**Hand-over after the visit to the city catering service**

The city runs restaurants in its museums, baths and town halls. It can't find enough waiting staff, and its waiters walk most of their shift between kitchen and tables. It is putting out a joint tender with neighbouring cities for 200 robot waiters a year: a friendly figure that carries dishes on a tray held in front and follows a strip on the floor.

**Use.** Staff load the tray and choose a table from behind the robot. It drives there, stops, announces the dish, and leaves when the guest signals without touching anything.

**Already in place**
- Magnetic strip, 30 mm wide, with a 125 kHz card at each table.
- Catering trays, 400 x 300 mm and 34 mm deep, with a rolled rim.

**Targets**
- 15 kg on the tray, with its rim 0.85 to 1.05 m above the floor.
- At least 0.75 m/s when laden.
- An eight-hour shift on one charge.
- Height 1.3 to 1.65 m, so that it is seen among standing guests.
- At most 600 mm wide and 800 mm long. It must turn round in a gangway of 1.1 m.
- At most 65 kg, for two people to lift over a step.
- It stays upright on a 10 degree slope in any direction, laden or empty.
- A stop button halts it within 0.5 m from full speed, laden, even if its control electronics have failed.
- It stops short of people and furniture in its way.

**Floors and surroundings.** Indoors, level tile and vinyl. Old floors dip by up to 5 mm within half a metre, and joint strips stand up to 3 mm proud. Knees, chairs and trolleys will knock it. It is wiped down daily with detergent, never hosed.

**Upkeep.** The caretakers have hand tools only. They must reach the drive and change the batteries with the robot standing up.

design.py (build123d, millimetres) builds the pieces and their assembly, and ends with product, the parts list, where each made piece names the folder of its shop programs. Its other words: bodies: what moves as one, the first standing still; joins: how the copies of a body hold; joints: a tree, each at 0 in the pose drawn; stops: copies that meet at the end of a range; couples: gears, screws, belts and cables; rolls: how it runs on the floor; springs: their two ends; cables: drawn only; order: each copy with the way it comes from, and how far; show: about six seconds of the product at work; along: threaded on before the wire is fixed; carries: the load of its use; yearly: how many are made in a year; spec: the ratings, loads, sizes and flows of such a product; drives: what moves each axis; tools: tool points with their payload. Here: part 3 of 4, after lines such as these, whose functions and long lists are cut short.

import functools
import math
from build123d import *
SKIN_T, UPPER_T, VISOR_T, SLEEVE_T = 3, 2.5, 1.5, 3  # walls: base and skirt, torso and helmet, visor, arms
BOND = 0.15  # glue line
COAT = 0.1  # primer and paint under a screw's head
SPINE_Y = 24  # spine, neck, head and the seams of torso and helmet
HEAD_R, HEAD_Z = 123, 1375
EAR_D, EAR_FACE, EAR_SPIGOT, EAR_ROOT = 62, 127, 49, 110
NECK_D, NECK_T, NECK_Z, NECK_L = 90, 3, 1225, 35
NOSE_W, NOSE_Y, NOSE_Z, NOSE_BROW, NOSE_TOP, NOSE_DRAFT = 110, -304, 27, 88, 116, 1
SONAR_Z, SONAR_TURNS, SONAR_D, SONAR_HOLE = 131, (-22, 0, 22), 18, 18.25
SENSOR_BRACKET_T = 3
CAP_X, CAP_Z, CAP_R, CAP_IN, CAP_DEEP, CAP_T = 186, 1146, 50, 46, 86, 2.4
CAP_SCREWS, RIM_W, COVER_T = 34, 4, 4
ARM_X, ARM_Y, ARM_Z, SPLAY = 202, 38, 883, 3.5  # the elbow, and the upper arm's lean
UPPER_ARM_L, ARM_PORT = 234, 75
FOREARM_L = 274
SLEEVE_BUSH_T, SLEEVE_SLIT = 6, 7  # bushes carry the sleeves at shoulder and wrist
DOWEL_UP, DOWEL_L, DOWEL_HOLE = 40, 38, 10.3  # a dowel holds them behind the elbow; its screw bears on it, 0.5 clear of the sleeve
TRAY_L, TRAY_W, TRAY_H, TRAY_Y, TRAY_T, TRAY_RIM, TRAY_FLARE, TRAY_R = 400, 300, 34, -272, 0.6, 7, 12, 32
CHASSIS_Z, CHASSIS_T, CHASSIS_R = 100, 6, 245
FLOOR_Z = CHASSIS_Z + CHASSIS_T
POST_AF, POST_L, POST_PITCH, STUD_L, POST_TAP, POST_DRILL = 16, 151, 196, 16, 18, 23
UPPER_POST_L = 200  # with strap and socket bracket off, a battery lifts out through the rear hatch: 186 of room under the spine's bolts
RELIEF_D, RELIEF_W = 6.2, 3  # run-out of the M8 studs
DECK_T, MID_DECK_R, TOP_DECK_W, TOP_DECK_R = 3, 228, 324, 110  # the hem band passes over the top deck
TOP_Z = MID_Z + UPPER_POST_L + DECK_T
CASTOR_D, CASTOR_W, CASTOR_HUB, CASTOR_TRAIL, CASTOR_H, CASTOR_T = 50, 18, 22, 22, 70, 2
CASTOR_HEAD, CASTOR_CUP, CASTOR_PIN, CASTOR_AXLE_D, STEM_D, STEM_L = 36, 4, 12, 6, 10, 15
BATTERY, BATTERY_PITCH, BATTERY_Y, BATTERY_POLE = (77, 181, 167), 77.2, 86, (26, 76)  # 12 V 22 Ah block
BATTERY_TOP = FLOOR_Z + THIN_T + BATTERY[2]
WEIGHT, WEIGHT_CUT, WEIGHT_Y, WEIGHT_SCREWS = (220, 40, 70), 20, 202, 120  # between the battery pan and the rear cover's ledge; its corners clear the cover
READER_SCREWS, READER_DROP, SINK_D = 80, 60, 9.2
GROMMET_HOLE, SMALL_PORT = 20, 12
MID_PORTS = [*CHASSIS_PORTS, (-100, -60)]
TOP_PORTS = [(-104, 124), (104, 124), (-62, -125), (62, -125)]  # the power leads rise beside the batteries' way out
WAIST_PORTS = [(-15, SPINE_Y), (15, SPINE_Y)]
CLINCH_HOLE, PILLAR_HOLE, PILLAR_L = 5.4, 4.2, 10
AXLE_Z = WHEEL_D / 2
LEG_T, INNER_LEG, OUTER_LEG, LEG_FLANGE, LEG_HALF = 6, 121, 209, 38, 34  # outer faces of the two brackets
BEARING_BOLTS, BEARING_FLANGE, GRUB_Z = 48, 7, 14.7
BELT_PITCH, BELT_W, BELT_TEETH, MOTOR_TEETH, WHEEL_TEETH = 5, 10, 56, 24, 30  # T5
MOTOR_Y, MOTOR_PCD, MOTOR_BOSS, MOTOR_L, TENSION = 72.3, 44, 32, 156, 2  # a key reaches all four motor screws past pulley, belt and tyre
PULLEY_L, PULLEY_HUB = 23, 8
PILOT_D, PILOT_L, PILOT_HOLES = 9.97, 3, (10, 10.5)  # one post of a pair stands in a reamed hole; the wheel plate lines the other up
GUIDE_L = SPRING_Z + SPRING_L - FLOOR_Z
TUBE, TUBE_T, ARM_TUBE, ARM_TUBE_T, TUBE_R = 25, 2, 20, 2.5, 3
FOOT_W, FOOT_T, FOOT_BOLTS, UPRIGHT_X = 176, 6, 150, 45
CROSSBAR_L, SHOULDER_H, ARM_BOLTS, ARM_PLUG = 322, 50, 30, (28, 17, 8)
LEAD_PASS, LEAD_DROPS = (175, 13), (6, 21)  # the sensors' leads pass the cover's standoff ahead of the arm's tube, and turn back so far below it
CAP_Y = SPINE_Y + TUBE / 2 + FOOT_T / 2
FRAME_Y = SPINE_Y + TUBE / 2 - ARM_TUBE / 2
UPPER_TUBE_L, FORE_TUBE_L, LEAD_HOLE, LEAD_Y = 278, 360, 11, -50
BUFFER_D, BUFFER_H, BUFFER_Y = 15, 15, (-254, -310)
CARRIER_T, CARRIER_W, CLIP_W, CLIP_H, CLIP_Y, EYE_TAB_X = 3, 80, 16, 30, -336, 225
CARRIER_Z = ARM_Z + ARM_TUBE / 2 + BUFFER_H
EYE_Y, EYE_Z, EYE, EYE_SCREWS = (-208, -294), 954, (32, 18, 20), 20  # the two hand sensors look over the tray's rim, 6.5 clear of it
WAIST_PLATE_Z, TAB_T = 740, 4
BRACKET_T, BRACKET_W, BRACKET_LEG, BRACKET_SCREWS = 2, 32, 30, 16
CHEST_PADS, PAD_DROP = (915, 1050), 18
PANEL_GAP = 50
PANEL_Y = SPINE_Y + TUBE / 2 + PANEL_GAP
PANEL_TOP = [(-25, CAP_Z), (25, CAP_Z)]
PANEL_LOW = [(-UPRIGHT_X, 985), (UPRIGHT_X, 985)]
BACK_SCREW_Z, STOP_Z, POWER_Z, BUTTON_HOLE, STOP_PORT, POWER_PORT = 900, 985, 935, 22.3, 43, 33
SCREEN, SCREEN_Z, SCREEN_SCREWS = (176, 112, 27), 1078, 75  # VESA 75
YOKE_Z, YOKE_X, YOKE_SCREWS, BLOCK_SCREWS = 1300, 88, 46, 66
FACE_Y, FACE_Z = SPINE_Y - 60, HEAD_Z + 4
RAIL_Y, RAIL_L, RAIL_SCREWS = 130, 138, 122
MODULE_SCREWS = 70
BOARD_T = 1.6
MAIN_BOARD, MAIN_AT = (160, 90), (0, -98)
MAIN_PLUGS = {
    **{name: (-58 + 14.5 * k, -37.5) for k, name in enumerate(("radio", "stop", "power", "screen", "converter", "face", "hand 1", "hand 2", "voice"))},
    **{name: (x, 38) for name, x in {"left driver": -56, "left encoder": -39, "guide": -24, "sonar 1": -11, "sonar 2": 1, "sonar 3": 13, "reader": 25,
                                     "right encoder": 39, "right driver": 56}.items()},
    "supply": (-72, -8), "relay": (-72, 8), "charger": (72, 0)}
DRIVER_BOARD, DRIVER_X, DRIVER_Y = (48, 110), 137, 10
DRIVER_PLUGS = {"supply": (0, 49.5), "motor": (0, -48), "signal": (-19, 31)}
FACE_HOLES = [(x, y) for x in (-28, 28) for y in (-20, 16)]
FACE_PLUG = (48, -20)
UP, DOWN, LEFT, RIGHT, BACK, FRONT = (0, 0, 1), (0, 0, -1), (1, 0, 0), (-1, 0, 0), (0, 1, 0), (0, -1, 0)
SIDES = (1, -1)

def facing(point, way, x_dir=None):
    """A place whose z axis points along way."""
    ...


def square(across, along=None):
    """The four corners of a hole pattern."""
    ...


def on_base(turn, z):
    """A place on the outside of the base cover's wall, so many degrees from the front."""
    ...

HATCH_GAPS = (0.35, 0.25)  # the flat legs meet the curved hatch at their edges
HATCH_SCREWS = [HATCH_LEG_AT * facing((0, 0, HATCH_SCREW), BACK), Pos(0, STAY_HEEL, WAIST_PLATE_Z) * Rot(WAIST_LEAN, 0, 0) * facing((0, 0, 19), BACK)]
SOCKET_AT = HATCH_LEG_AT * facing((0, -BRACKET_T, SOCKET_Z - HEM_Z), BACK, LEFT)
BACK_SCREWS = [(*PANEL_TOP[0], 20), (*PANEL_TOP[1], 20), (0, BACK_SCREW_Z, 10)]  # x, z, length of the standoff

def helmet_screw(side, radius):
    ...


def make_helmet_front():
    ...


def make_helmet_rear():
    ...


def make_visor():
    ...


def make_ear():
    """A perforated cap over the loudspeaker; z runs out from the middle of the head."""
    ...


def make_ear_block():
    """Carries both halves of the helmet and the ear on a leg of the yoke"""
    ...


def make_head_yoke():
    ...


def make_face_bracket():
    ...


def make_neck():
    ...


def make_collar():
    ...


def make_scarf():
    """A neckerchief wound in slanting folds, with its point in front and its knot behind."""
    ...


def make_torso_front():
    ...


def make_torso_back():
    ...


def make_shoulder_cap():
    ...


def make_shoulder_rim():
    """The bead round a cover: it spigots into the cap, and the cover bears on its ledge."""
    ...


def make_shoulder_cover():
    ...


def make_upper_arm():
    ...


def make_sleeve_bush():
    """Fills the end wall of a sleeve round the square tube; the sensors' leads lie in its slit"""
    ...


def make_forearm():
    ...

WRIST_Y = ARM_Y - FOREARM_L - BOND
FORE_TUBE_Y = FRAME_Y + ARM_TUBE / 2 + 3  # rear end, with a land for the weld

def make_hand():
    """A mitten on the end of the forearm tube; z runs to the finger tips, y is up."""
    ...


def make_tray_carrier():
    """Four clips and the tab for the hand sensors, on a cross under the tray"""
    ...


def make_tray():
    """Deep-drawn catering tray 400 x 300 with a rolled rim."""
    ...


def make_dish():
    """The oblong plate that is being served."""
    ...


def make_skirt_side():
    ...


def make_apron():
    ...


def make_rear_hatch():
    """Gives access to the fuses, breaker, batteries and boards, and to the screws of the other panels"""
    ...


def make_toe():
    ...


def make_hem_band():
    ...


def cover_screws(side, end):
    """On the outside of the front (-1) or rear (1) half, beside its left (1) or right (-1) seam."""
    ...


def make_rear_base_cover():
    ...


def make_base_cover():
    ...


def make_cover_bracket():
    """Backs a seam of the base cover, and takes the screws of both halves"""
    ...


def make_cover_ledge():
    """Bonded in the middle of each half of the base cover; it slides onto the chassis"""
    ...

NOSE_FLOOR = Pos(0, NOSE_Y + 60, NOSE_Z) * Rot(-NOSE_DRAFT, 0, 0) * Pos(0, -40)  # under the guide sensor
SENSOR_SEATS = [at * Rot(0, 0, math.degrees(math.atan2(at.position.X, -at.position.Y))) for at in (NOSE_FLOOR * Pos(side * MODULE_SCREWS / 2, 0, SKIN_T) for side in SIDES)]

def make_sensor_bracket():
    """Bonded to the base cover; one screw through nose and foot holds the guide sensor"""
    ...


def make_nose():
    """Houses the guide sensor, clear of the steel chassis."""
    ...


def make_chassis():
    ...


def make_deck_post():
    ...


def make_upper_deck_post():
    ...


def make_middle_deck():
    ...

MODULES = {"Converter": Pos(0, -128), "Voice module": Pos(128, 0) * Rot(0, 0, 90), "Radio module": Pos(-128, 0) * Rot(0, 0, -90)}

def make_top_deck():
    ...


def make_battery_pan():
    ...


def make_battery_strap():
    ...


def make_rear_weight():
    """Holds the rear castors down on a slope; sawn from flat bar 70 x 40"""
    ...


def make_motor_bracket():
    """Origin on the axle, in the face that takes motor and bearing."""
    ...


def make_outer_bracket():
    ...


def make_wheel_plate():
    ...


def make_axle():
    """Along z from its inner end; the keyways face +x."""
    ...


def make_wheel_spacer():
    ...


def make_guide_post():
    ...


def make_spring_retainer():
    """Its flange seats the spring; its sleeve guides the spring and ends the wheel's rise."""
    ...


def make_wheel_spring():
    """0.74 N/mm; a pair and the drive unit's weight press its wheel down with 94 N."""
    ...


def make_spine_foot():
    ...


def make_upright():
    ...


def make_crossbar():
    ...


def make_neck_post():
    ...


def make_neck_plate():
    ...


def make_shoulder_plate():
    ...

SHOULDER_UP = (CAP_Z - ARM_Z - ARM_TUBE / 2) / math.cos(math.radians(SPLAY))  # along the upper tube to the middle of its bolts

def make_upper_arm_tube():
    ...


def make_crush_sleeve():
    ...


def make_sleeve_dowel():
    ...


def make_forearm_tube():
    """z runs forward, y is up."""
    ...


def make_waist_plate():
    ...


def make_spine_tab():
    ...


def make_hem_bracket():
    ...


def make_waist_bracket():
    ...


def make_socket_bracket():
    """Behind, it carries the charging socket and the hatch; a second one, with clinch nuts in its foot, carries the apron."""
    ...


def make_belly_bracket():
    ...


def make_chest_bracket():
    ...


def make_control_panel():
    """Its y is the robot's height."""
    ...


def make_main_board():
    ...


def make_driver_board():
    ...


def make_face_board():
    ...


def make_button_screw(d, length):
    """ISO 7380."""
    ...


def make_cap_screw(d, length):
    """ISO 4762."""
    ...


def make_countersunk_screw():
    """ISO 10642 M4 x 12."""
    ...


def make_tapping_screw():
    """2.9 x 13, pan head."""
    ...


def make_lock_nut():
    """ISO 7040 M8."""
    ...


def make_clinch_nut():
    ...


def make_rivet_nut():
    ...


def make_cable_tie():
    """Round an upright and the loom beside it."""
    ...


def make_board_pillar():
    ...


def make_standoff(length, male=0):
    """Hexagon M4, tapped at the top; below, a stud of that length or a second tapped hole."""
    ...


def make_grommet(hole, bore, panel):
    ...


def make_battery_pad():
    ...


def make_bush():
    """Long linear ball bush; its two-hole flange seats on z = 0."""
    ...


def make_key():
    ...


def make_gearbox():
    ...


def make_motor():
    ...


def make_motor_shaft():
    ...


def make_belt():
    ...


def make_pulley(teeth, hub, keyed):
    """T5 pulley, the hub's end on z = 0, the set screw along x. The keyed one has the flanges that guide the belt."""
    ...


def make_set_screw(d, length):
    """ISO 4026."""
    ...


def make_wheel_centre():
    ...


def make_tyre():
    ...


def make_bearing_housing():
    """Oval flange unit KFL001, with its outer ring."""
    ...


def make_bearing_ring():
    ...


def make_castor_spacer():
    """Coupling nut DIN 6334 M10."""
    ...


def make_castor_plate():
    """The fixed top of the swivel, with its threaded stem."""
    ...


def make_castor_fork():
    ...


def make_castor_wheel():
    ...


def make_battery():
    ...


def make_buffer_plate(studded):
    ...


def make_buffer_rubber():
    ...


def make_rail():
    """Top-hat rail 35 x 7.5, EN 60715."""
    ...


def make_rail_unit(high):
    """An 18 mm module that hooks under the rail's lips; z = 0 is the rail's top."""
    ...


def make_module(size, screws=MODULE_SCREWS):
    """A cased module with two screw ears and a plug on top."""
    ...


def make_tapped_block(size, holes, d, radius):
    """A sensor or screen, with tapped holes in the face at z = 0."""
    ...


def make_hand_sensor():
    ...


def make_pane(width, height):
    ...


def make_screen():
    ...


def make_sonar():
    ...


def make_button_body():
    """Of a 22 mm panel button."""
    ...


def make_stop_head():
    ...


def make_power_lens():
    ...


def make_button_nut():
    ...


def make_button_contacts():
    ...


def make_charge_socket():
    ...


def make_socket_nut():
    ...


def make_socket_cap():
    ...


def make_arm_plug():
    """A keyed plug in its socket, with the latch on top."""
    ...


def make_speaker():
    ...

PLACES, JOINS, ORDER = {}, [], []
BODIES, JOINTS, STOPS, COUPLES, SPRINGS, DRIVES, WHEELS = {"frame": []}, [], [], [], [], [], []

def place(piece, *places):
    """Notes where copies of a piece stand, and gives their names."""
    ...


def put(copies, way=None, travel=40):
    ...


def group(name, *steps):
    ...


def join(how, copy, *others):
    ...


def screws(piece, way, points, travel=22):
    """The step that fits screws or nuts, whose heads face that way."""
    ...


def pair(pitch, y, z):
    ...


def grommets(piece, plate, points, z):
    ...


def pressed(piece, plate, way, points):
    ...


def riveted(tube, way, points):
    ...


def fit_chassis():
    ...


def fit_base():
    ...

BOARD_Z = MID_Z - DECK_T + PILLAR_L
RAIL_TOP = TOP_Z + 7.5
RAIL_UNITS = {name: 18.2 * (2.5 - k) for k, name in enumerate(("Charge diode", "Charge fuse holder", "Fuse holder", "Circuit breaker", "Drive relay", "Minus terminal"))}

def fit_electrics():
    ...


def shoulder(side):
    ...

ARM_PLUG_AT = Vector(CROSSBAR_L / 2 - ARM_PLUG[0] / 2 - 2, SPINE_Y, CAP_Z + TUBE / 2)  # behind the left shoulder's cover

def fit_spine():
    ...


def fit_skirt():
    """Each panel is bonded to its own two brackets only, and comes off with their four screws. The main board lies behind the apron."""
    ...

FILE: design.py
def fit_base_covers():
    """Both halves slide out under the hem band, and bare belts, springs, castors and sensors; the skirt stays on."""
    front, rear = place("Base cover", Pos()), place("Rear base cover", Pos())
    sonars = place("Ultrasonic sensor", *[on_base(turn, SONAR_Z) for turn in SONAR_TURNS])
    seats = place("Sensor bracket", *SENSOR_SEATS)
    ledges = place("Cover ledge", *[Pos(0, 0, FLOOR_Z) * Rot(0, 0, turn) for turn in (-90, 90)])
    join("glue", *front, *seats, *sonars, ledges[0])
    join("glue", *rear, ledges[1])
    ORDER.extend([
        group("base cover", put(front), put(ledges[:1], BACK), *[put([copy], at.z_axis.direction) for copy, at in zip(sonars, PLACES["Ultrasonic sensor"])], put(seats, FRONT),
              put(place("Guide sensor", NOSE_FLOOR * Pos(0, 0, SKIN_T + SENSOR_BRACKET_T)), UP), put(place("Nose", Pos()), FRONT, 70),
              screws("Screw M4x12", -NOSE_FLOOR.z_axis.direction, [(NOSE_FLOOR * Pos(at)).position for at in pair(MODULE_SCREWS, 0, 0)])),
        put(["@base cover"], FRONT, 280), group("rear base cover", put(rear), put(ledges[1:], FRONT)), put(["@rear base cover"], BACK, 280)])
    for side in SIDES:
        heads = [at for end in SIDES for at in cover_screws(side, end)]
        ORDER.append(screws("Screw M4x8", heads[0].z_axis.direction, [at.position for at in heads]))


def fit_torso():
    front, = place("Torso front", Pos())
    brackets = place("Belly bracket", Pos(0, 0, CHEST_PADS[0])) + place("Chest bracket", Pos(0, 0, CHEST_PADS[1]))
    join("glue", front, *brackets)
    face = PANEL_Y + BRACKET_T
    panel, = place("Control panel", facing((0, face, 0), FRONT, LEFT))

    def on_panel(z, out=0.0, x=0):
        return facing((x, face + out, z), BACK, RIGHT)

    def button(name, z, top):
        return [put(place(f"{name} body", on_panel(z)) + place(f"{name} {top}", on_panel(z)), BACK), put(place(f"{name} nut", on_panel(z, -BRACKET_T)), FRONT),
                put(place(f"{name} contacts", on_panel(z, -13) * Rot(0, 0, 90)), FRONT)]

    ORDER.extend([
        *[group(name, put([bracket]), pressed("Clinch nut M4", bracket, FRONT, pair(BRACKET_SCREWS, SPINE_Y - TUBE / 2 - TAB_T - BRACKET_T, z)))
          for name, bracket, z in zip(("belly bracket", "chest bracket"), brackets, CHEST_PADS)],
        group("torso front", put([front]), put(["@belly bracket"], BACK, 160), put(["@chest bracket"], BACK, 160)), put(["@torso front"], FRONT, 200),
        screws("Screw M4x8", BACK, [p for z in CHEST_PADS for p in pair(BRACKET_SCREWS, SPINE_Y - TUBE / 2, z)]),
        screws("Panel standoff", BACK, [(x, PANEL_Y - PANEL_GAP, z) for x, z in PANEL_TOP + PANEL_LOW]),
        group("control panel", put([panel]), pressed("Clinch nut M4", panel, FRONT, [(0, PANEL_Y, BACK_SCREW_Z)]),
              put(place("Touch screen", on_panel(SCREEN_Z)) + place("Touch screen glass", on_panel(SCREEN_Z, SCREEN[2] - 1)), BACK),
              screws("Screw M4x8", FRONT, [(x, PANEL_Y, SCREEN_Z + z) for x, z in square(SCREEN_SCREWS)]),
              *button("Emergency stop", STOP_Z, "head"), *button("Power button", POWER_Z, "lens")),
        put(["@control panel"], BACK, 80), screws("Screw M4x8", BACK, [(x, face, z) for x, z in PANEL_LOW]),
        *[put(place(f"Back standoff {length}", on_panel(z, 0, x)), BACK) for x, z, length in BACK_SCREWS]])
    for name, piece, top, z, travel in (("stop button", "Emergency stop", "head", STOP_Z, 5), ("power button", "Power button", "lens", POWER_Z, 3)):
        BODIES[name] = [f"{piece} {top}-1"]
        JOINTS.append({"name": name, "type": "slide", "on": "frame", "moves": name, "at": [0, face + 10, z], "axis": FRONT, "range": [0, travel]})


def fit_head():
    head = Pos(0, SPINE_Y, HEAD_Z)
    collar, neck = place("Collar", Pos()), place("Neck", Pos(0, SPINE_Y, NECK_Z))
    blocks = place("Ear block", head, head * Rot(0, 180, 0))
    bracket, = place("Face bracket", Pos(0, SPINE_Y, YOKE_Z + BRACKET_T))
    rear, front, visor = place("Helmet rear", head), place("Helmet front", head), place("Visor", head)
    yoke = place("Head yoke", Pos(0, SPINE_Y, YOKE_Z))
    eyelets = place("Yoke grommet", *[head * facing((side * (YOKE_X - BRACKET_T), 0, 0), (-side, 0, 0)) for side in SIDES])
    join("snap", *yoke, *eyelets)
    join("glue", *collar, "Torso front-1", *neck)
    join("glue", *rear, *blocks)
    join("glue", *front, *visor)
    ORDER.extend([
        put(collar, UP, 130), put(neck, UP, 100),
        group("yoke", put(yoke), *[step for side, block, eyelet in zip(SIDES, blocks, eyelets) for step in (
            put([eyelet], (-side, 0, 0), 15), put([block], (side, 0, 0)),
            screws("Tapping screw", (-side, 0, 0), [(side * (YOKE_X - BRACKET_T), SPINE_Y, HEAD_Z + s * BLOCK_SCREWS / 2) for s in SIDES]))]),
        put(["@yoke"], UP),
        group("face", put([bracket]), pressed("Board standoff", bracket, FRONT, [(x, FACE_Y, FACE_Z + z) for x, z in FACE_HOLES]),
              put(place("Face board", facing((0, FACE_Y - PILLAR_L, FACE_Z), FRONT, LEFT)), FRONT),
              screws("Screw M3x8", FRONT, [(x, FACE_Y - PILLAR_L - BOARD_T, FACE_Z + z) for x, z in FACE_HOLES])),
        put(["@face"], UP, 130), screws("Screw M5x12, thread lock", UP, pair(YOKE_SCREWS, SPINE_Y, YOKE_Z + 2 * BRACKET_T)),
        put(rear, BACK, 100)])
    for name, side, block in zip(("left", "right"), SIDES, blocks):
        ear_at = head * facing((0, 0, 0), (side, 0, 0))
        ear, speaker = place("Ear", ear_at), place("Loudspeaker", ear_at * Pos(0, 0, EAR_FACE - 3))
        join("glue", *ear, *speaker, block)
        ORDER.extend([group(f"{name} ear", put(ear), put(speaker, (-side, 0, 0))), put([f"@{name} ear"], (side, 0, 0))])
    ORDER.extend([group("helmet front", put(front), put(visor, BACK, 130)), put(["@helmet front"], FRONT, 120)])
    for screw in (head * helmet_screw(side, HEAD_R + COAT / 2) for side in SIDES):
        ORDER.append(put(place("Tapping screw", screw), screw.z_axis.direction))


def fit_arm(name, side):
    elbow = Pos(side * ARM_X, ARM_Y, ARM_Z) * Rot(0, -side * SPLAY, 0)
    along = elbow.z_axis.direction
    bolts_at = Vector(side * CAP_X, FRAME_Y, CAP_Z)
    lower = place("Forearm tube", facing((side * ARM_X, FORE_TUBE_Y, ARM_Z), FRONT, LEFT))
    tube_at = Pos(bolts_at - along * SHOULDER_UP) * Rot(0, 0, 90 - 90 * side) * Rot(0, -SPLAY, 0)
    upper = place("Upper arm tube", tube_at)
    sleeve, forearm, hand = place("Upper arm", elbow), place("Forearm", elbow), place("Hand", facing((side * ARM_X, WRIST_Y, ARM_Z), FRONT, LEFT))
    join("weld", *lower, *upper)
    top, wrist = place("Sleeve bush", tube_at * Pos(0, 0, UPPER_ARM_L - ARM_TUBE / 2 - SLEEVE_BUSH_T), facing((side * ARM_X, ARM_Y - FOREARM_L, ARM_Z), BACK, UP))
    dowel_at = (tube_at * Pos(0, side * ARM_TUBE / 2, DOWEL_UP - ARM_TUBE / 2)).position
    join("glue", *forearm, *sleeve, wrist)  # polyurethane adhesive on primer
    join("glue", *lower, *hand, wrist)
    join("glue", top, *upper, *sleeve)
    buffers = [put(place("Buffer stud plate", Pos(side * ARM_X, y, CARRIER_Z - BUFFER_H)) + place("Buffer rubber", Pos(side * ARM_X, y, CARRIER_Z - 1.5))
                   + place("Buffer nut plate", facing((side * ARM_X, y, CARRIER_Z), DOWN)), UP) for y in BUFFER_Y]
    bolts = [bolts_at + along * (s * ARM_BOLTS / 2) for s in SIDES]
    tubelets = place("Crush sleeve", *[facing(at + Vector(0, ARM_TUBE / 2 - ARM_TUBE_T), FRONT) for at in bolts])
    join("glue", *upper, *tubelets)
    at_elbow, at_hand = [], []
    if name == "left":  # the hand sensors' leads are drawn through the bare forearm tube by their contacts, and taped to the upper tube
        eyelets = place("Arm grommet", facing((ARM_X - ARM_TUBE / 2, LEAD_Y, ARM_Z), RIGHT), Pos(ARM_X, sum(BUFFER_Y) / 2, ARM_Z + ARM_TUBE / 2))
        join("snap", *lower, *eyelets)
        at_elbow, at_hand = [put(eyelets[:1], RIGHT, 15)], [put(eyelets[1:], UP)]
    posts = [side * CAP_X + s * CAP_SCREWS / 2 for s in SIDES]
    ORDER.extend([
        put(place("Shoulder cap", shoulder(side)), (side, 0, 0), 90),
        group(f"{name} arm", put(lower), put(upper, UP), riveted(*lower, UP, [(side * ARM_X, y, ARM_Z + ARM_TUBE / 2) for y in BUFFER_Y]), put(tubelets, along, 60), *at_elbow,
              put(sleeve, along, 330), put([top], along, 80), screws("Sleeve dowel", BACK, [dowel_at], 50), screws("Screw M6x60, thread lock", BACK, [dowel_at + Vector(0, DOWEL_L)], 70),
              put(forearm, FRONT, 410), put([wrist], FRONT, 110), put(hand, FRONT, 100), *at_hand, *buffers),
        {"put": [f"@{name} arm"], "path": [list(along * -80), [side * 150, 0, 0]]},
        screws("Screw M6x30, thread lock", FRONT, [at - Vector(0, ARM_TUBE / 2) for at in bolts], 60),
        screws("Front cap standoff", FRONT, [(x, CAP_Y - FOOT_T / 2, CAP_Z) for x in posts], 60), screws("Rear cap standoff", BACK, [(x, CAP_Y + FOOT_T / 2, CAP_Z) for x in posts], 60)])
    for end in SIDES:
        way = (0, end, 0)
        at = facing((side * CAP_X, CAP_Y + end * CAP_DEEP / 2, CAP_Z), way, (side, 0, 0))
        ORDER.extend([put(place("Shoulder rim", at), way, 15), put(place("Shoulder cover", at), way, 15),
                      screws("Cover screw M4x10", way, [(x, CAP_Y + end * (CAP_DEEP / 2 + COVER_T), CAP_Z) for x in posts])])


def fit_tray():
    carrier, tray = place("Tray carrier", Pos(0, TRAY_Y, CARRIER_Z)), place("Tray", Pos(0, TRAY_Y, CARRIER_Z + CARRIER_T))
    join("rests", *carrier, *tray)
    ORDER.extend([put(carrier, UP), grommets("Carrier grommet", *carrier, [(ARM_X, sum(BUFFER_Y) / 2)], CARRIER_Z + CARRIER_T),
                  screws("Screw M4x8", UP, [p for y in BUFFER_Y for p in pair(2 * ARM_X, y, CARRIER_Z + CARRIER_T)])])
    for y in EYE_Y:
        at = facing((EYE_TAB_X - CARRIER_T, y, EYE_Z), RIGHT, FRONT)
        ORDER.extend([put(place("Hand sensor", at) + place("Hand sensor window", at * Pos(0, 2, EYE[2])), RIGHT),
                      screws("Screw M3x8", LEFT, [(EYE_TAB_X, y + s * EYE_SCREWS / 2, EYE_Z) for s in SIDES])])
    dish = place("Dish", Pos(0, TRAY_Y, CARRIER_Z + CARRIER_T + TRAY_T))
    join("rests", *tray, *dish)
    ORDER.extend([put(tray, UP, 60), put(dish, UP)])


def close_up():
    scarf = place("Scarf", Pos())
    join("rests", "Collar-1", *scarf)  # it is knotted round the neck
    ORDER.extend([put(place("Torso back", Pos()), BACK, 130),
                  screws("Screw M4x8", BACK, [(x, PANEL_Y + BRACKET_T + length + UPPER_T + COAT, z) for x, z, length in BACK_SCREWS])])
    ORDER.append(put(place("Rear hatch", Pos()), BACK, 60))
    for at, gap in zip(HATCH_SCREWS, HATCH_GAPS):
        ORDER.append(put(place("Screw M4x8", at * Pos(0, 0, gap + BOND + SKIN_T)), at.z_axis.direction))
    cap = place("Charging socket cap", SOCKET_AT * Pos(0, 0, 11.5))
    join("press", "Charging socket-1", *cap)
    ORDER.append(put(cap, SOCKET_AT.z_axis.direction, 20))
    ORDER.append({"put": scarf, "in_place": "tied"})


fit_chassis()
fit_base()
fit_electrics()
fit_spine()
fit_skirt()
fit_base_covers()
fit_torso()
fit_head()
fit_arm("left", 1)
fit_arm("right", -1)
fit_tray()
close_up()


# ================================================================ harness
def cable(d, colour, *points, start="frame"):
    """Straight runs between the points, with rounded corners."""
    points = [Vector(p) for p in points]
    through = []
    for k, (a, b) in enumerate(zip(points, points[1:])):
        way, length = (b - a).normalized(), (b - a).length
        first, last = k == 0, k == len(points) - 2
        ease = min(5 * d, length - 0.5 if first or last else length / 2)
        for s in sorted({0 if first else ease, length if last else length - ease}):
            through.append(["frame" if through else start, [round(v, 2) for v in a + way * s], [round(v, 3) for v in way]])
    return {"d": d, "finish": f"{colour} plastic", "through": through}


BELOW, ABOVE = TOP_Z - 65, TOP_Z + 70  # where leads turn, under and over the top deck


def rise(port, slot, low, high):
    """A run through one of six places in a grommet."""
    at = Vector(port) + Vector(4.6, 0).rotate(Axis.Z, 60 * slot)
    return (at.X, at.Y, low), (at.X, at.Y, high)


def plug(name, high):
    """Down onto a socket of the main board."""
    x, y = MAIN_AT[0] + MAIN_PLUGS[name][0], MAIN_AT[1] + MAIN_PLUGS[name][1]
    return (x, y, high), (x, y, BOARD_Z + BOARD_T)


def driver(side, name, high, pin=0):
    x, y = side * DRIVER_X + DRIVER_PLUGS[name][0] + 2 * pin, DRIVER_Y + DRIVER_PLUGS[name][1]
    return (x, y, high), (x, y, BOARD_Z + BOARD_T)


def terminal(unit, end, high=ABOVE):
    """Down onto the front (-1) or rear (1) screw of a unit on the rail."""
    return (RAIL_UNITS[unit], RAIL_Y + 30 * end, high), (RAIL_UNITS[unit], RAIL_Y + 30 * end, RAIL_TOP + 35)


def module(name, pin, high=ABOVE - 20):
    at = (MODULES[name] * Pos(9 * pin, 0)).position
    return (at.X, at.Y, high), (at.X, at.Y, TOP_Z + 23)

def harness():
    def pole(side, end, high):
        x, y = side * BATTERY_PITCH / 2 + end * BATTERY_POLE[0], BATTERY_Y + BATTERY_POLE[1]
        return (x, y, BATTERY_TOP), (x, y, high)

    def up_spine(name, port, slot, high):
        return *plug(name, 320)[::-1], *rise(TOP_PORTS[2 + port], slot, BELOW, ABOVE), *rise(WAIST_PORTS[port], slot, 660, high)

    def up_neck(x):
        return (x, SPINE_Y + 18, 1120), (x, SPINE_Y + 18, 1266), (x, SPINE_Y + 28, 1290), (x, SPINE_Y + 28, 1325)

    def socket(pin):
        return [(SOCKET_AT * Rot(0, 0, 120 * pin) * Pos(3.8, 0, z)).position for z in (-12, -32)]

    def past_battery(side, z):
        return (side * 84, -40, z), (side * 124, 70, z)

    cables = [
        cable(4, "red", *pole(-1, 1, 295), *pole(1, -1, 295)[::-1]),
        cable(4, "red", *pole(1, 1, 320), *rise(TOP_PORTS[1], 3, BELOW, ABOVE), *terminal("Fuse holder", 1)),
        cable(4, "black", *pole(-1, -1, 320), *rise(TOP_PORTS[0], 0, BELOW, ABOVE), *terminal("Minus terminal", 1)),
        cable(2.8, "green", *terminal("Minus terminal", 1, ABOVE - 10)[::-1], (-RAIL_SCREWS / 2, RAIL_Y, ABOVE - 10), (-RAIL_SCREWS / 2, RAIL_Y, TOP_Z + 3)),  # bonds the frame
        cable(2.8, "red", *terminal("Fuse holder", -1)[::-1], *terminal("Circuit breaker", -1)),
        cable(2.8, "red", *terminal("Circuit breaker", 1)[::-1], *terminal("Drive relay", 1)),
        cable(2.8, "red", *socket(0), *rise(TOP_PORTS[1], 1, BELOW, ABOVE + 10), *terminal("Charge diode", -1, ABOVE + 10)),
        cable(2.8, "red", *terminal("Charge diode", 1, ABOVE + 10)[::-1], *terminal("Charge fuse holder", 1, ABOVE + 10)),
        cable(2.8, "red", *terminal("Charge fuse holder", -1, ABOVE + 10)[::-1], *terminal("Fuse holder", -1, ABOVE + 10)),
        cable(1.6, "yellow", *socket(2), (124, 140, 345), *past_battery(1, 345)[::-1], *plug("charger", 345)),
        cable(2.8, "black", *socket(1), *rise(TOP_PORTS[0], 1, BELOW, ABOVE + 8), *terminal("Minus terminal", 1, ABOVE + 8)),
        cable(2.4, "red", *plug("supply", 372)[::-1], *past_battery(-1, 372), *rise(TOP_PORTS[0], 2, 372, ABOVE + 20), *terminal("Circuit breaker", 1, ABOVE + 20)),
        cable(2.4, "black", *plug("supply", 366)[::-1], *past_battery(-1, 366), *rise(TOP_PORTS[0], 3, 366, ABOVE), *terminal("Minus terminal", -1)),
        cable(3, "grey", *plug("relay", 380)[::-1], *past_battery(1, 380), (120, 128, 380), *rise(TOP_PORTS[1], 2, BELOW + 5, ABOVE + 30), *terminal("Drive relay", 1, ABOVE + 30))]
    for port, (name, side) in enumerate(zip(("left", "right"), SIDES)):  # each motor's tail lies on the far side, and so does its driver
        tail = [(side * (INNER_LEG - MOTOR_L - 4), side * MOTOR_Y + dy, AXLE_Z) for dy in (5, -5)]
        cables += [
            cable(4.4, "black", tail[0], *rise(MID_PORTS[port], 1, AXLE_Z, 305), *driver(-side, "motor", 305), start=f"{name} carriage"),
            cable(3.4, "grey", tail[1], *rise(MID_PORTS[port], 5, AXLE_Z, 298), *plug(f"{name} encoder", 298), start=f"{name} carriage"),
            cable(4, "grey", *driver(-side, "signal", 314)[::-1], *plug(f"{name} driver", 314)),
            cable(2.8, "red", *driver(-side, "supply", 325, -1)[::-1], (-side * 124, 125, 350), *rise(TOP_PORTS[port], 4, BELOW, ABOVE + 24), *terminal("Drive relay", -1, ABOVE + 24)),
            cable(2.8, "black", *driver(-side, "supply", 332, 1)[::-1], (-side * 120, 120, 357), *rise(TOP_PORTS[port], 5, BELOW + 7, ABOVE + 17), *terminal("Minus terminal", -1, ABOVE + 17))]
    for k, turn in enumerate(SONAR_TURNS):
        back = [(on_base(turn, SONAR_Z) * Pos(0, 0, z)).position for z in (-22, -50)]
        cables.append(cable(3, "grey", *back, (-55, -62, 200 + 6 * k), *rise(MID_PORTS[2], k, 200 + 6 * k, 290 + 4 * k), *plug(f"sonar {k + 1}", 290 + 4 * k)))
    cables += [
        cable(3, "grey", (0, NOSE_Y + 20, NOSE_Z + 26.7), (0, NOSE_Y + 20, 65), (0, -238, 60), (-20, -251, 92), (-30, -249, 118), (-55, -62, 192),
              *rise(MID_PORTS[2], 4, 192, 286), *plug("guide", 286)),
        cable(3, "grey", (0, 0, CHASSIS_Z - READER_DROP + 14), (0, 0, 76), *rise(MID_PORTS[1], 3, 76, 290), *plug("reader", 290)),
        cable(3, "grey", *plug("radio", 320)[::-1], *rise(TOP_PORTS[2], 3, BELOW, ABOVE - 20), *module("Radio module", 0)),
        cable(3, "grey", *plug("voice", 320)[::-1], *rise(TOP_PORTS[3], 0, BELOW, ABOVE - 20), *module("Voice module", -1)),
        cable(3, "black", *plug("converter", 320)[::-1], *rise(TOP_PORTS[3], 4, BELOW, ABOVE - 25), *module("Converter", 1, ABOVE - 25)),
        cable(3, "black", *module("Converter", 0, ABOVE - 12)[::-1], *module("Voice module", 0, ABOVE - 12)),
        cable(3, "yellow", *up_spine("stop", 0, 4, STOP_Z), (-12, PANEL_Y + BRACKET_T - 47, STOP_Z + 4)),
        cable(3, "black", *up_spine("power", 0, 0, POWER_Z), (-8, PANEL_Y + BRACKET_T - 47, POWER_Z + 4)),
        cable(3, "grey", *up_spine("screen", 0, 3, SCREEN_Z), (-3, PANEL_Y - 4, SCREEN_Z)),
        cable(3, "black", *module("Converter", -1, ABOVE)[::-1], *rise(WAIST_PORTS[0], 5, 660, SCREEN_Z - 4), (3, PANEL_Y - 4, SCREEN_Z)),
        cable(3, "grey", *up_spine("face", 1, 3, 1090), *up_neck(0), (FACE_PLUG[0], 0, FACE_Z + FACE_PLUG[1]), (FACE_PLUG[0], FACE_Y - PILLAR_L, FACE_Z + FACE_PLUG[1]))]
    lean = math.tan(math.radians(SPLAY))
    for k, side in enumerate(SIDES):
        for colour, core in (("red", 0.8), ("black", -0.8)):  # twin lead of a loudspeaker
            way = [*module("Voice module", 1 + 0.3 * side, ABOVE)[::-1], (30 - 4 * k, -24, 600), *rise(WAIST_PORTS[1], 4 + k, 660, 1090), *up_neck(-5 * side),
                   (-side * 55, SPINE_Y, HEAD_Z), (-side * (EAR_FACE - 8.5), SPINE_Y, HEAD_Z)]
            cables.append(cable(1.5, colour, *[(x, y + core, z) for x, y, z in way]))
        apart, z, hand_y, beside = 1.55 * side, ARM_PLUG_AT.Z + ARM_PLUG[2] / 2, sum(BUFFER_Y) / 2, ARM_TUBE / 2 + 2.5
        cables += [
            cable(3, "grey", *up_spine(f"hand {k + 1}", 1, k, 1090), (22 + 4 * k, 4, 1120), (22 + 4 * k, 4, z), (100, SPINE_Y + apart, z), (ARM_PLUG_AT.X - ARM_PLUG[0] / 2, SPINE_Y + apart, z)),
            cable(3, "grey", (ARM_PLUG_AT.X + ARM_PLUG[0] / 2, SPINE_Y + apart, z), *[(LEAD_PASS[0], LEAD_PASS[1] + apart, high) for high in (z, CAP_Z - LEAD_DROPS[0])],
                  (CAP_X + LEAD_DROPS[1] * lean - beside, FRAME_Y + apart, CAP_Z - LEAD_DROPS[1]),
                  (ARM_X - beside, FRAME_Y + apart, ARM_Z - apart), (ARM_X - beside, FRAME_Y - 26, ARM_Z - apart), (ARM_X - 27, LEAD_Y, ARM_Z - apart),
                  (ARM_X + 3, LEAD_Y, ARM_Z - apart), (ARM_X + apart, LEAD_Y - 100, ARM_Z - 4), (ARM_X + apart, hand_y - 0.5, ARM_Z - 4), (ARM_X + apart, hand_y - 0.5, EYE_Z - 27),
                  *([(EYE_TAB_X - 13, EYE_Y[0], EYE_Z - 27), (EYE_TAB_X - 13, EYE_Y[0], EYE_Z - 9)] if side > 0 else [(ARM_X + 8, EYE_Y[1] + 8, EYE_Z - 9)]))]
    return cables


# ================================================================ the product
def copies(piece, shape):
    return [at * shape for at in PLACES[piece]]


def made(folder, material, finish, **more):
    return {"folder": folder, "material": material, "finish": finish, **more}


def unit(name, material, finish, grams, **more):
    return {"bought": name, "material": material, "finish": finish, "grams": grams, **more}


PITCH = {3: 0.5, 4: 0.7, 5: 0.8, 6: 1, 8: 1.25, 10: 1.5, 16: 1, 22: 1.5}


def thread(male, d, start, end, at=(0, 0)):
    return {"male": male, "d": d, "pitch": PITCH[d], "from": [*at[:2], start], "to": [*at[:2], end]}


def standoff_threads(length, male):
    return [thread(True, 4, 0, -male) if male else thread(False, 4, 0, 8), thread(False, 4, length, length - 8)]


def cross_thread(d, start, end, z):
    return {"male": False, "d": d, "pitch": PITCH[d], "from": [start, 0, z], "to": [end, 0, z]}


if __name__ == "__main__":
    assembly = Compound(children=[
        *copies("Chassis", make_chassis()),  # Chassis
        *copies("Guide post", make_guide_post()),  # Guide post
        *copies("Deck post", make_deck_post()),  # Deck post
        *copies("Upper deck post", make_upper_deck_post()),  # Upper deck post
        *copies("Motor bracket", make_motor_bracket()),  # Motor bracket
        *copies("Outer bracket", make_outer_bracket()),  # Outer bracket
        *copies("Wheel plate", make_wheel_plate()),  # Wheel plate
        *copies("Axle", make_axle()),  # Axle
        *copies("Wheel spacer", make_wheel_spacer()),  # Wheel spacer
        *copies("Spring retainer", make_spring_retainer()),  # Spring retainer
        *copies("Wheel spring", make_wheel_spring()),  # Wheel spring
        *copies("Battery pan", make_battery_pan()),  # Battery pan
        *copies("Battery strap", make_battery_strap()),  # Battery strap
        *copies("Rear weight", make_rear_weight()),  # Rear weight
        *copies("Middle deck", make_middle_deck()),  # Middle deck
        *copies("Top deck", make_top_deck()),  # Top deck
        *copies("Main board", make_main_board()),  # Main board
        *copies("Driver board", make_driver_board()),  # Driver board
        *copies("Face board", make_face_board()),  # Face board
        *copies("Spine foot", make_spine_foot()),  # Spine foot
        *copies("Upright", make_upright()),  # Upright
        *copies("Waist plate", make_waist_plate()),  # Waist plate
        *copies("Spine tab", make_spine_tab()),  # Spine tab
        *copies("Crossbar", make_crossbar()),  # Crossbar
        *copies("Shoulder plate", make_shoulder_plate()),  # Shoulder plate
        *copies("Neck post", make_neck_post()),  # Neck post
        *copies("Neck plate", make_neck_plate()),  # Neck plate
        *copies("Upper arm tube", make_upper_arm_tube()),  # Upper arm tube
        *copies("Forearm tube", make_forearm_tube()),  # Forearm tube
        *copies("Hem bracket", make_hem_bracket()),  # Hem bracket
        *copies("Waist bracket", make_waist_bracket()),  # Waist bracket
        *copies("Socket bracket", make_socket_bracket()),  # Socket bracket
        *copies("Belly bracket", make_belly_bracket()),  # Belly bracket
        *copies("Chest bracket", make_chest_bracket()),  # Chest bracket
        *copies("Control panel", make_control_panel()),  # Control panel
        *copies("Crush sleeve", make_crush_sleeve()),  # Crush sleeve
        *copies("Sleeve dowel", make_sleeve_dowel()),  # Sleeve dowel
        *copies("Sleeve bush", make_sleeve_bush()),  # Sleeve bush
        *copies("Cover bracket", make_cover_bracket()),  # Cover bracket
        *copies("Cover ledge", make_cover_ledge()),  # Cover ledge
        *copies("Sensor bracket", make_sensor_bracket()),  # Sensor bracket
        *copies("Head yoke", make_head_yoke()),  # Head yoke
        *copies("Face bracket", make_face_bracket()),  # Face bracket
        *copies("Tray carrier", make_tray_carrier()),  # Tray carrier
        *copies("Base cover", make_base_cover()),  # Base cover
        *copies("Rear base cover", make_rear_base_cover()),  # Rear base cover
        *copies("Nose", make_nose()),  # Nose
        *copies("Hem band", make_hem_band()),  # Hem band
        *copies("Toe", make_toe()),  # Toe
        *copies("Skirt side", make_skirt_side()),  # Skirt side
        *copies("Collar", make_collar()),  # Collar
        *copies("Shoulder cap", make_shoulder_cap()),  # Shoulder cap
        *copies("Shoulder cover", make_shoulder_cover()),  # Shoulder cover
        *copies("Ear", make_ear()),  # Ear
        *copies("Apron", make_apron()),  # Apron
        *copies("Rear hatch", make_rear_hatch()),  # Rear hatch
        *copies("Torso front", make_torso_front()),  # Torso front
        *copies("Torso back", make_torso_back()),  # Torso back
        *copies("Neck", make_neck()),  # Neck
        *copies("Helmet front", make_helmet_front()),  # Helmet front
        *copies("Helmet rear", make_helmet_rear()),  # Helmet rear
        *copies("Hand", make_hand()),  # Hand
        *copies("Shoulder rim", make_shoulder_rim()),  # Shoulder rim
        *copies("Upper arm", make_upper_arm()),  # Upper arm
        *copies("Forearm", make_forearm()),  # Forearm
        *copies("Ear block", make_ear_block()),  # Ear block
        *copies("Visor", make_visor()),  # Visor
        *copies("Screw M3x8", make_button_screw(3, 8)),  # Screw M3x8
        *copies("Screw M4x8", make_button_screw(4, 8)),  # Screw M4x8
        *copies("Cover screw M4x10", make_button_screw(4, 10)),  # Cover screw M4x10
        *copies("Screw M4x12", make_button_screw(4, 12)),  # Screw M4x12
        *copies("Screw M4x10, thread lock", make_cap_screw(4, 10)),  # Screw M4x10, thread lock
        *copies("Screw M5x12, thread lock", make_button_screw(5, 12)),  # Screw M5x12, thread lock
        *copies("Screw M6x14, thread lock", make_button_screw(6, 14)),  # Screw M6x14, thread lock
        *copies("Screw M6x16, thread lock", make_cap_screw(6, 16)),  # Screw M6x16, thread lock
        *copies("Screw M6x30, thread lock", make_cap_screw(6, 30)),  # Screw M6x30, thread lock
        *copies("Screw M6x60, thread lock", make_button_screw(6, 60)),  # Screw M6x60, thread lock
        *copies("Screw M8x20, thread lock", make_button_screw(8, 20)),  # Screw M8x20, thread lock
        *copies("Screw M8x20", make_button_screw(8, 20)),  # Screw M8x20
        *copies("Screw M10x20, thread lock", make_button_screw(10, 20)),  # Screw M10x20, thread lock
        *copies("Countersunk screw M4x12", make_countersunk_screw()),  # Countersunk screw M4x12
        *copies("Tapping screw", make_tapping_screw()),  # Tapping screw
        *copies("Set screw M4x4", make_set_screw(4, 4)),  # Set screw M4x4
        *copies("Set screw M5x8, thread lock", make_set_screw(5, 8)),  # Set screw M5x8, thread lock
        *copies("Lock nut M8", make_lock_nut()),  # Lock nut M8
        *copies("Clinch nut M4", make_clinch_nut()),  # Clinch nut M4
        *copies("Board standoff", make_board_pillar()),  # Board standoff
        *copies("Reader standoff", make_standoff(READER_DROP)),  # Reader standoff
        *copies("Panel standoff", make_standoff(PANEL_GAP, 10)),  # Panel standoff
        *copies("Back standoff 20", make_standoff(20, 8)),  # Back standoff 20
        *copies("Back standoff 10", make_standoff(10, 8)),  # Back standoff 10
        *copies("Front cap standoff", make_standoff(40, 12)),  # Front cap standoff
        *copies("Rear cap standoff", make_standoff(40)),  # Rear cap standoff
        *copies("Plate grommet", make_grommet(GROMMET_HOLE, 15, TAB_T)),  # Plate grommet
        *copies("Chassis grommet", make_grommet(GROMMET_HOLE, 15, CHASSIS_T)),  # Chassis grommet
        *copies("Deck grommet", make_grommet(GROMMET_HOLE, 15, DECK_T)),  # Deck grommet
        *copies("Yoke grommet", make_grommet(SMALL_PORT, 8, BRACKET_T)),  # Yoke grommet
        *copies("Carrier grommet", make_grommet(SMALL_PORT, 8, CARRIER_T)),  # Carrier grommet
        *copies("Arm grommet", make_grommet(LEAD_HOLE, 8, ARM_TUBE_T)),  # Arm grommet
        *copies("Cable tie", make_cable_tie()),  # Cable tie
        *copies("Rivet nut M4", make_rivet_nut()),  # Rivet nut M4
        *copies("Castor spacer", make_castor_spacer()),  # Castor spacer
        *copies("Battery pad", make_battery_pad()),  # Battery pad
        *copies("Castor plate", make_castor_plate()),  # Castor plate
        *copies("Castor fork", make_castor_fork()),  # Castor fork
        *copies("Castor wheel", make_castor_wheel()),  # Castor wheel
        *copies("Planetary gearbox", make_gearbox()),  # Planetary gearbox
        *copies("Motor with encoder", make_motor()),  # Motor with encoder
        *copies("Motor shaft", make_motor_shaft()),  # Motor shaft
        *copies("Motor pulley", make_pulley(MOTOR_TEETH, 26, False)),  # Motor pulley
        *copies("Wheel pulley", make_pulley(WHEEL_TEETH, 34, True)),  # Wheel pulley
        *copies("Timing belt", make_belt()),  # Timing belt
        *copies("Key", make_key()),  # Key
        *copies("Flange bearing housing", make_bearing_housing()),  # Flange bearing housing
        *copies("Flange bearing inner ring", make_bearing_ring()),  # Flange bearing inner ring
        *copies("Wheel centre", make_wheel_centre()),  # Wheel centre
        *copies("Tyre", make_tyre()),  # Tyre
        *copies("Guide bush", make_bush()),  # Guide bush
        *copies("Buffer stud plate", make_buffer_plate(True)),  # Buffer stud plate
        *copies("Buffer rubber", make_buffer_rubber()),  # Buffer rubber
        *copies("Buffer nut plate", make_buffer_plate(False)),  # Buffer nut plate
        *copies("Battery", make_battery()),  # Battery
        *copies("Rail", make_rail()),  # Rail
        *copies("Fuse holder", make_rail_unit(54)),  # Fuse holder
        *copies("Charge fuse holder", make_rail_unit(54)),  # Charge fuse holder
        *copies("Charge diode", make_rail_unit(44)),  # Charge diode
        *copies("Circuit breaker", make_rail_unit(64)),  # Circuit breaker
        *copies("Drive relay", make_rail_unit(60)),  # Drive relay
        *copies("Minus terminal", make_rail_unit(44)),  # Minus terminal
        *copies("Converter", make_module((54, 42, 20))),  # Converter
        *copies("Voice module", make_module((54, 40, 20))),  # Voice module
        *copies("Radio module", make_module((54, 30, 20))),  # Radio module
        *copies("Card reader", make_module((62, 56, 14), READER_SCREWS)),  # Card reader
        *copies("Guide sensor", make_tapped_block((94, 24, 20), pair(MODULE_SCREWS, 0, 0), 4, 2)),  # Guide sensor
        *copies("Ultrasonic sensor", make_sonar()),  # Ultrasonic sensor
        *copies("Hand sensor", make_hand_sensor()),  # Hand sensor
        *copies("Hand sensor window", make_pane(24, 9)),  # Hand sensor window
        *copies("Touch screen", make_screen()),  # Touch screen
        *copies("Touch screen glass", make_pane(154, 86)),  # Touch screen glass
        *copies("Emergency stop body", make_button_body()),  # Emergency stop body
        *copies("Emergency stop head", make_stop_head()),  # Emergency stop head
        *copies("Emergency stop nut", make_button_nut()),  # Emergency stop nut
        *copies("Emergency stop contacts", make_button_contacts()),  # Emergency stop contacts
        *copies("Power button body", make_button_body()),  # Power button body
        *copies("Power button lens", make_power_lens()),  # Power button lens
        *copies("Power button nut", make_button_nut()),  # Power button nut
        *copies("Power button contacts", make_button_contacts()),  # Power button contacts
        *copies("Charging socket", make_charge_socket()),  # Charging socket
        *copies("Charging socket nut", make_socket_nut()),  # Charging socket nut
        *copies("Charging socket cap", make_socket_cap()),  # Charging socket cap
        *copies("Arm plug", make_arm_plug()),  # Arm plug
        *copies("Loudspeaker", make_speaker()),  # Loudspeaker
        *copies("Tray", make_tray()),  # Tray
        *copies("Dish", make_dish()),  # Dish
        *copies("Scarf", make_scarf()),  # Scarf
    ])

WHITE, BLUE, BLACK, ZINC = "#f4f3ef paint", "#434cae paint", "dark grey paint", "zinc steel"
STEEL, SHEET, STAINLESS = "mild steel S235", "steel DC01", "stainless steel 304"
ALUMINIUM, ALLOY = "aluminium 5052-H32", "aluminium 6061-T6"
CASTOR = "swivel castor, stem or bolt hole 50 x 18, M10 x 15, 40 kg"
GEAR_MOTOR = "planetary gear motor 56 mm, 24 V, 230 rpm, 1.6 N m, encoder, suppression capacitors"
BEARING = "oval flanged ball bearing unit KFL001, self-aligning, grub screws, shaft 12, bolts 48 apart"
WHEEL = "drive wheel 106 x 32, polyurethane on aluminium, bore 12, keyway"
BUFFER = "rubber buffer 15 x 15, M4 stud 10 long, M4 hole 6 deep"
HAND_SENSOR = "infrared proximity sensor, 5 V 0.1 W"
TOUCH_SCREEN = "7 inch serial touch screen, VESA 75, 12 V 4 W"
STOP_BUTTON = "emergency stop button for a 22 mm hole, head 40, twist release, 2 NC contacts"
POWER_BUTTON = "latching push button switch 22 mm, lit 24 V, 10 A"
SOCKET = "GX16 panel connector, 3 pins, 7 A"
TRAY_MIDDLE = [0, TRAY_Y, CARRIER_Z + CARRIER_T + TRAY_T]

product = {
    "name": "Restaurant waiter delivery robot",
    "yearly": 200,
    "pieces": {
        "Chassis": made("chassis", STEEL, BLACK),
        "Guide post": made("guide_post", "steel C45", "blackened steel", threads=[thread(True, 8, -PILOT_L - RELIEF_W, -PILOT_L - STUD_L), thread(True, 8, GUIDE_L + RELIEF_W, GUIDE_L + STUD_L)]),
        "Deck post": made("deck_post", "free-cutting steel 11SMnPb30", ZINC, threads=[thread(False, 8, 0, POST_TAP), thread(True, 8, POST_L + RELIEF_W, POST_L + STUD_L)]),
        "Upper deck post": made("upper_deck_post", "free-cutting steel 11SMnPb30", ZINC, threads=[thread(False, 8, 0, POST_TAP), thread(True, 8, UPPER_POST_L + RELIEF_W, UPPER_POST_L + STUD_L)]),
        "Motor bracket": made("motor_bracket", STEEL, ZINC),
        "Outer bracket": made("outer_bracket", STEEL, ZINC),
        "Wheel plate": made("wheel_plate", ALLOY, "aluminium"),
        "Axle": made("axle", "steel C45", "blackened steel"),
        "Wheel spacer": made("wheel_spacer", ALLOY, "aluminium"),
        "Spring retainer": made("spring_retainer", ALLOY, "aluminium"),
        "Wheel spring": made("wheel_spring", "spring steel", "blackened steel"),
        "Battery pan": made("battery_pan", SHEET, ZINC),
        "Battery strap": made("battery_strap", SHEET, ZINC),
        "Rear weight": made("rear_weight", STEEL, ZINC, threads=[thread(False, 8, 0, POST_TAP, at) for at in pair(WEIGHT_SCREWS, 0, 0)]),
        "Middle deck": made("middle_deck", ALUMINIUM, "aluminium"),
        "Top deck": made("top_deck", ALUMINIUM, "aluminium"),
        "Main board": made("main_board", "FR4", "green"),
        "Driver board": made("driver_board", "FR4", "green"),
        "Face board": made("face_board", "FR4", "black"),
        "Spine foot": made("spine_foot", STEEL, BLACK),
        "Upright": made("upright", STEEL, BLACK),
        "Waist plate": made("waist_plate", STEEL, BLACK),
        "Spine tab": made("spine_tab", STEEL, BLACK),
        "Crossbar": made("crossbar", STEEL, BLACK),
        "Shoulder plate": made("shoulder_plate", STEEL, BLACK),
        "Neck post": made("neck_post", STEEL, BLACK),
        "Neck plate": made("neck_plate", STEEL, BLACK),
        "Upper arm tube": made("upper_arm_tube", STEEL, BLACK),
        "Forearm tube": made("forearm_tube", STEEL, BLACK),
        "Hem bracket": made("hem_bracket", SHEET, ZINC),
        "Waist bracket": made("waist_bracket", SHEET, ZINC),
        "Socket bracket": made("socket_bracket", SHEET, ZINC),
        "Belly bracket": made("belly_bracket", SHEET, ZINC),
        "Chest bracket": made("chest_bracket", SHEET, ZINC),
        "Control panel": made("control_panel", SHEET, ZINC),
        "Crush sleeve": made("crush_sleeve", STEEL, ZINC),
        "Sleeve dowel": made("sleeve_dowel", STEEL, ZINC),
        "Sleeve bush": made("sleeve_bush", "ABS", "white plastic"),
        "Cover bracket": made("cover_bracket", SHEET, ZINC),
        "Cover ledge": made("cover_ledge", SHEET, ZINC),
        "Sensor bracket": made("sensor_bracket", STAINLESS, "stainless steel"),
        "Head yoke": made("head_yoke", ALUMINIUM, "aluminium"),
        "Face bracket": made("face_bracket", ALUMINIUM, "aluminium"),
        "Tray carrier": made("tray_carrier", STAINLESS, "stainless steel"),
        "Base cover": made("base_cover", "ABS", BLUE),
        "Rear base cover": made("rear_base_cover", "ABS", BLUE),
        "Nose": made("nose", "ABS", BLUE),
        "Hem band": made("hem_band", "ABS", BLUE),
        "Toe": made("toe", "ABS", BLUE),
        "Skirt side": made("skirt_side", "ABS", BLUE),
        "Collar": made("collar", "ABS", BLUE),
        "Shoulder cap": made("shoulder_cap", "ABS", BLUE),
        "Shoulder cover": made("shoulder_cover", "ABS", BLUE),
        "Ear": made("ear", "ABS", BLUE),
        "Apron": made("apron", "ABS", WHITE),
        "Rear hatch": made("rear_hatch", "ABS", WHITE),
        "Torso front": made("torso_front", "ABS", WHITE),
        "Torso back": made("torso_back", "ABS", WHITE),
        "Neck": made("neck", "ABS", WHITE),
        "Helmet front": made("helmet_front", "ABS", WHITE),
        "Helmet rear": made("helmet_rear", "ABS", WHITE),
        "Hand": made("hand", "ABS", WHITE),
        "Shoulder rim": made("shoulder_rim", "ABS", "white plastic"),
        "Upper arm": made("upper_arm", "PA6", WHITE),
        "Forearm": made("forearm", "PA6", BLUE),
        "Ear block": made("ear_block", "ABS", "black plastic"),
        "Visor": made("visor", "acrylic", "#1c1416 plastic"),
        "Screw M3x8": {"bought": "ISO7380 M3x8"},
        "Screw M4x8": {"bought": "ISO7380 M4x8"},
        "Cover screw M4x10": {"bought": "ISO7380 M4x10"},
        "Screw M4x12": {"bought": "ISO7380 M4x12"},
        "Screw M4x10, thread lock": {"bought": "ISO4762 M4x10"},
        "Screw M5x12, thread lock": {"bought": "ISO7380 M5x12"},
        "Screw M6x14, thread lock": {"bought": "ISO7380 M6x14"},
        "Screw M6x16, thread lock": {"bought": "ISO4762 M6x16"},
        "Screw M6x30, thread lock": {"bought": "ISO4762 M6x30"},
        "Screw M6x60, thread lock": {"bought": "ISO7380 M6x60"},
        "Screw M8x20, thread lock": {"bought": "ISO7380 M8x20"},
        "Screw M8x20": {"bought": "ISO7380 M8x20"},
        "Screw M10x20, thread lock": {"bought": "ISO7380 M10x20"},
        "Countersunk screw M4x12": {"bought": "ISO10642 M4x12"},
        "Tapping screw": {"bought": "TAPPING 2.9x13"},
        "Set screw M4x4": {"bought": "ISO4026 M4x4"},
        "Set screw M5x8, thread lock": {"bought": "ISO4026 M5x8"},
        "Lock nut M8": {"bought": "ISO7040 M8"},
        "Clinch nut M4": {"bought": "CLINCH M4"},
        "Board standoff": {"bought": "STANDOFF M3x10"},
        "Reader standoff": unit("hexagon standoff M4 x 60, female-female, 7 across flats, brass", "brass", "brass", 19.9, threads=standoff_threads(60, 0)),
        "Panel standoff": unit("male-female hexagon standoff M4 x 50 + 10, 7 across flats, brass", "brass", "brass", 18.0, threads=standoff_threads(50, 10)),
        "Back standoff 20": unit("male-female hexagon standoff M4 x 20 + 8, 7 across flats, brass", "brass", "brass", 7.2, threads=standoff_threads(20, 8)),
        "Back standoff 10": unit("male-female hexagon standoff M4 x 10 + 8, 7 across flats, brass", "brass", "brass", 3.6, threads=standoff_threads(10, 8)),
        "Front cap standoff": unit("male-female hexagon standoff M4 x 40 + 12, 7 across flats, brass", "brass", "brass", 14.4, threads=standoff_threads(40, 12)),
        "Rear cap standoff": unit("hexagon standoff M4 x 40, female-female, 7 across flats, brass", "brass", "brass", 12.7, threads=standoff_threads(40, 0)),
        "Plate grommet": unit("easy-fit rubber grommet, hole 20, bore 15, panel 4", "rubber", "black rubber", 2.3, flexible=True),
        "Chassis grommet": unit("easy-fit rubber grommet, hole 20, bore 15, panel 6", "rubber", "black rubber", 2.6, flexible=True),
        "Deck grommet": unit("easy-fit rubber grommet, hole 20, bore 15, panel 3", "rubber", "black rubber", 2.2, flexible=True),
        "Yoke grommet": unit("easy-fit rubber grommet, hole 12, bore 8, panel 2", "rubber", "black rubber", 0.9, flexible=True),
        "Carrier grommet": unit("easy-fit rubber grommet, hole 12, bore 8, panel 3", "rubber", "black rubber", 1, flexible=True),
        "Arm grommet": unit("easy-fit rubber grommet, hole 11, bore 8, panel 2.5", "rubber", "black rubber", 0.6, flexible=True),
        "Cable tie": unit("cable tie 3.6 x 200, nylon, 180 N", "pa66", "natural white nylon", 0.96, flexible=True),
        "Rivet nut M4": unit("blind rivet nut M4, small countersunk head, knurled, sheet 0.5-3, steel", "zinc steel", "zinc steel", 1.1, threads=[thread(False, 4, -3.7, -8.2)]),
        "Castor spacer": unit("hexagon coupling nut DIN 6334 M10 x 30", "zinc steel", "zinc steel", 42, threads=[thread(False, STEM_D, 0, CHASSIS_Z - CASTOR_H)]),
        "Battery pad": unit("self-adhesive EPDM foam strip 25 x 10, 140 long", "foam", "black", 4, flexible=True),
        "Castor plate": unit(CASTOR, "zinc steel", "zinc steel", 37, threads=[thread(True, STEM_D, 0, STEM_L)]),
        "Castor fork": unit(CASTOR, "zinc steel", "zinc steel", 57),
        "Castor wheel": unit(CASTOR, "rubber", "grey", 32),
        "Planetary gearbox": unit(GEAR_MOTOR, "steel and zinc", "steel", 650, threads=[thread(False, 5, 0, -10, at) for at in square(MOTOR_PCD / math.sqrt(2))]),
        "Motor with encoder": unit(GEAR_MOTOR, "zinc steel", "grey zinc steel", 920),
        "Motor shaft": unit(GEAR_MOTOR, "steel C45", "steel", 35),
        "Motor pulley": unit("timing pulley T5, 24 teeth, 10 mm belt, bore 12, without flanges", "aluminium 6061", "aluminium", 44, threads=[cross_thread(5, 6, 13, PULLEY_HUB / 2)]),
        "Wheel pulley": unit("timing pulley T5, 30 teeth, 10 mm belt, bore 12, keyway", "aluminium 6061", "aluminium", 80, threads=[cross_thread(5, 7.8, 17, PULLEY_HUB / 2)]),
        "Timing belt": unit("timing belt T5, 10 wide, endless, 280 long, 56 teeth", "rubber", "black rubber", 6, flexible=True),
        "Key": unit("parallel key DIN6885 A 4 x 4 x 16, steel C45", "steel C45", "bright steel", 1.9),
        "Flange bearing housing": unit(BEARING, "zinc alloy and bearing steel", "zinc steel", 52),
        "Flange bearing inner ring": unit(BEARING, "bearing steel 100Cr6", "bright steel", 15, threads=[cross_thread(4, 6, 8.5, GRUB_Z)]),
        "Wheel centre": unit(WHEEL, "aluminium 6061", "aluminium", 230),
        "Tyre": unit(WHEEL, "polyurethane rubber", "#b5651d rubber", 115),
        "Guide bush": unit("linear ball bush LMH12LUU, 12 x 21 x 57, long, oval flange, 657 N", "bearing steel", "ground steel", 110),
        "Buffer stud plate": unit(BUFFER, "zinc steel", "zinc steel", 3.3, threads=[thread(True, 4, 0, -10)]),
        "Buffer rubber": unit(BUFFER, "rubber", "black rubber", 2.4, flexible=True),
        "Buffer nut plate": unit(BUFFER, "zinc steel", "zinc steel", 2.3, threads=[thread(False, 4, 0, 6)]),
        "Battery": unit("sealed lead-acid battery 12 V 22 Ah, 181 x 77 x 167, with carrying strap", "ABS and lead", "black plastic", 6400),
        "Rail": unit("DIN top-hat rail 35 x 7.5, 138 long", "zinc steel", "zinc steel", 50),
        "Fuse holder": unit("DIN rail fuse holder with clip and 10 x 38 fuse, 15 A", "PA6", "light grey plastic", 60),
        "Charge fuse holder": unit("DIN rail fuse holder with clip and 10 x 38 fuse, 6 A", "PA6", "light grey plastic", 60),
        "Charge diode": unit("DIN rail blocking diode module with clip, Schottky, 60 V 10 A", "PA6", "light grey plastic", 60),
        "Circuit breaker": unit("DIN rail circuit breaker with clip, 60 V DC, 10 A", "PA6", "white plastic", 110),
        "Drive relay": unit("DIN rail power relay with clip, coil 24 V DC 1 W, contact 16 A", "PA6", "grey plastic", 100),
        "Minus terminal": unit("DIN rail distribution terminal block with clip, 32 A", "PA6", "blue plastic", 50),
        "Converter": unit("DC-DC converter module 24 V to 12 V, 3 A", "aluminium, potted", "aluminium", 85),
        "Voice module": unit("MP3 voice player module with amplifier, 12 V 3 W", "ABS", "black plastic", 40),
        "Radio module": unit("2.4 GHz serial radio module, 5 V 0.3 W", "ABS", "black plastic", 28),
        "Card reader": unit("RFID card reader module 125 kHz, 5 V 0.4 W", "ABS", "black plastic", 55),
        "Guide sensor": unit("magnetic guide sensor, 8 Hall elements, 5 V 0.3 W", "aluminium, potted", "black", 85, threads=[thread(False, 4, 0, 9, at) for at in pair(MODULE_SCREWS, 0, 0)]),
        "Ultrasonic sensor": unit("ultrasonic range sensor, flush, 18 mm, 5 V 0.1 W", "ABS", "black plastic", 10),
        "Hand sensor": unit(HAND_SENSOR, "ABS", "white plastic", 16, threads=[thread(False, 3, 0, 9, at) for at in pair(EYE_SCREWS, 0, 0)]),
        "Hand sensor window": unit(HAND_SENSOR, "PC", "#2a1418 plastic", 0.3),
        "Touch screen": unit(TOUCH_SCREEN, "ABS", "black plastic", 420, threads=[thread(False, 4, 0, 9, at) for at in square(SCREEN_SCREWS)]),
        "Touch screen glass": unit(TOUCH_SCREEN, "glass", "#1d2f9c plastic", 33),
        "Emergency stop body": unit(STOP_BUTTON, "PA6", "black plastic", 14, threads=[thread(True, 22, -0.5, -13)]),
        "Emergency stop head": unit(STOP_BUTTON, "PA6", "red plastic", 14),
        "Emergency stop nut": unit(STOP_BUTTON, "PA6", "grey plastic", 4, threads=[thread(False, 22, 0, -6)]),
        "Emergency stop contacts": unit(STOP_BUTTON, "PA6", "grey plastic", 28),
        "Power button body": unit(POWER_BUTTON, "PA6", "black plastic", 14, threads=[thread(True, 22, -0.5, -13)]),
        "Power button lens": unit(POWER_BUTTON, "PA6", "blue plastic", 2),
        "Power button nut": unit(POWER_BUTTON, "PA6", "grey plastic", 4, threads=[thread(False, 22, 0, -6)]),
        "Power button contacts": unit(POWER_BUTTON, "PA6", "grey plastic", 28),
        "Charging socket": unit(SOCKET, "zinc alloy, nickel plated", "nickel", 12, threads=[thread(True, 16, 0, 11.5)]),
        "Charging socket nut": unit(SOCKET, "brass, nickel plated", "nickel", 1.4, threads=[thread(False, 16, 0, 2)]),
        "Charging socket cap": unit("push-on rubber dust cap, size GX16", "rubber", "black rubber", 2, flexible=True),
        "Arm plug": unit("wire-to-wire connector JST SM, 6 ways, plug and socket, 3 A", "PA6", "black plastic", 3),
        "Loudspeaker": unit("flat loudspeaker 40 mm, 8 ohm, 1.5 W", "zinc steel", "black", 11),
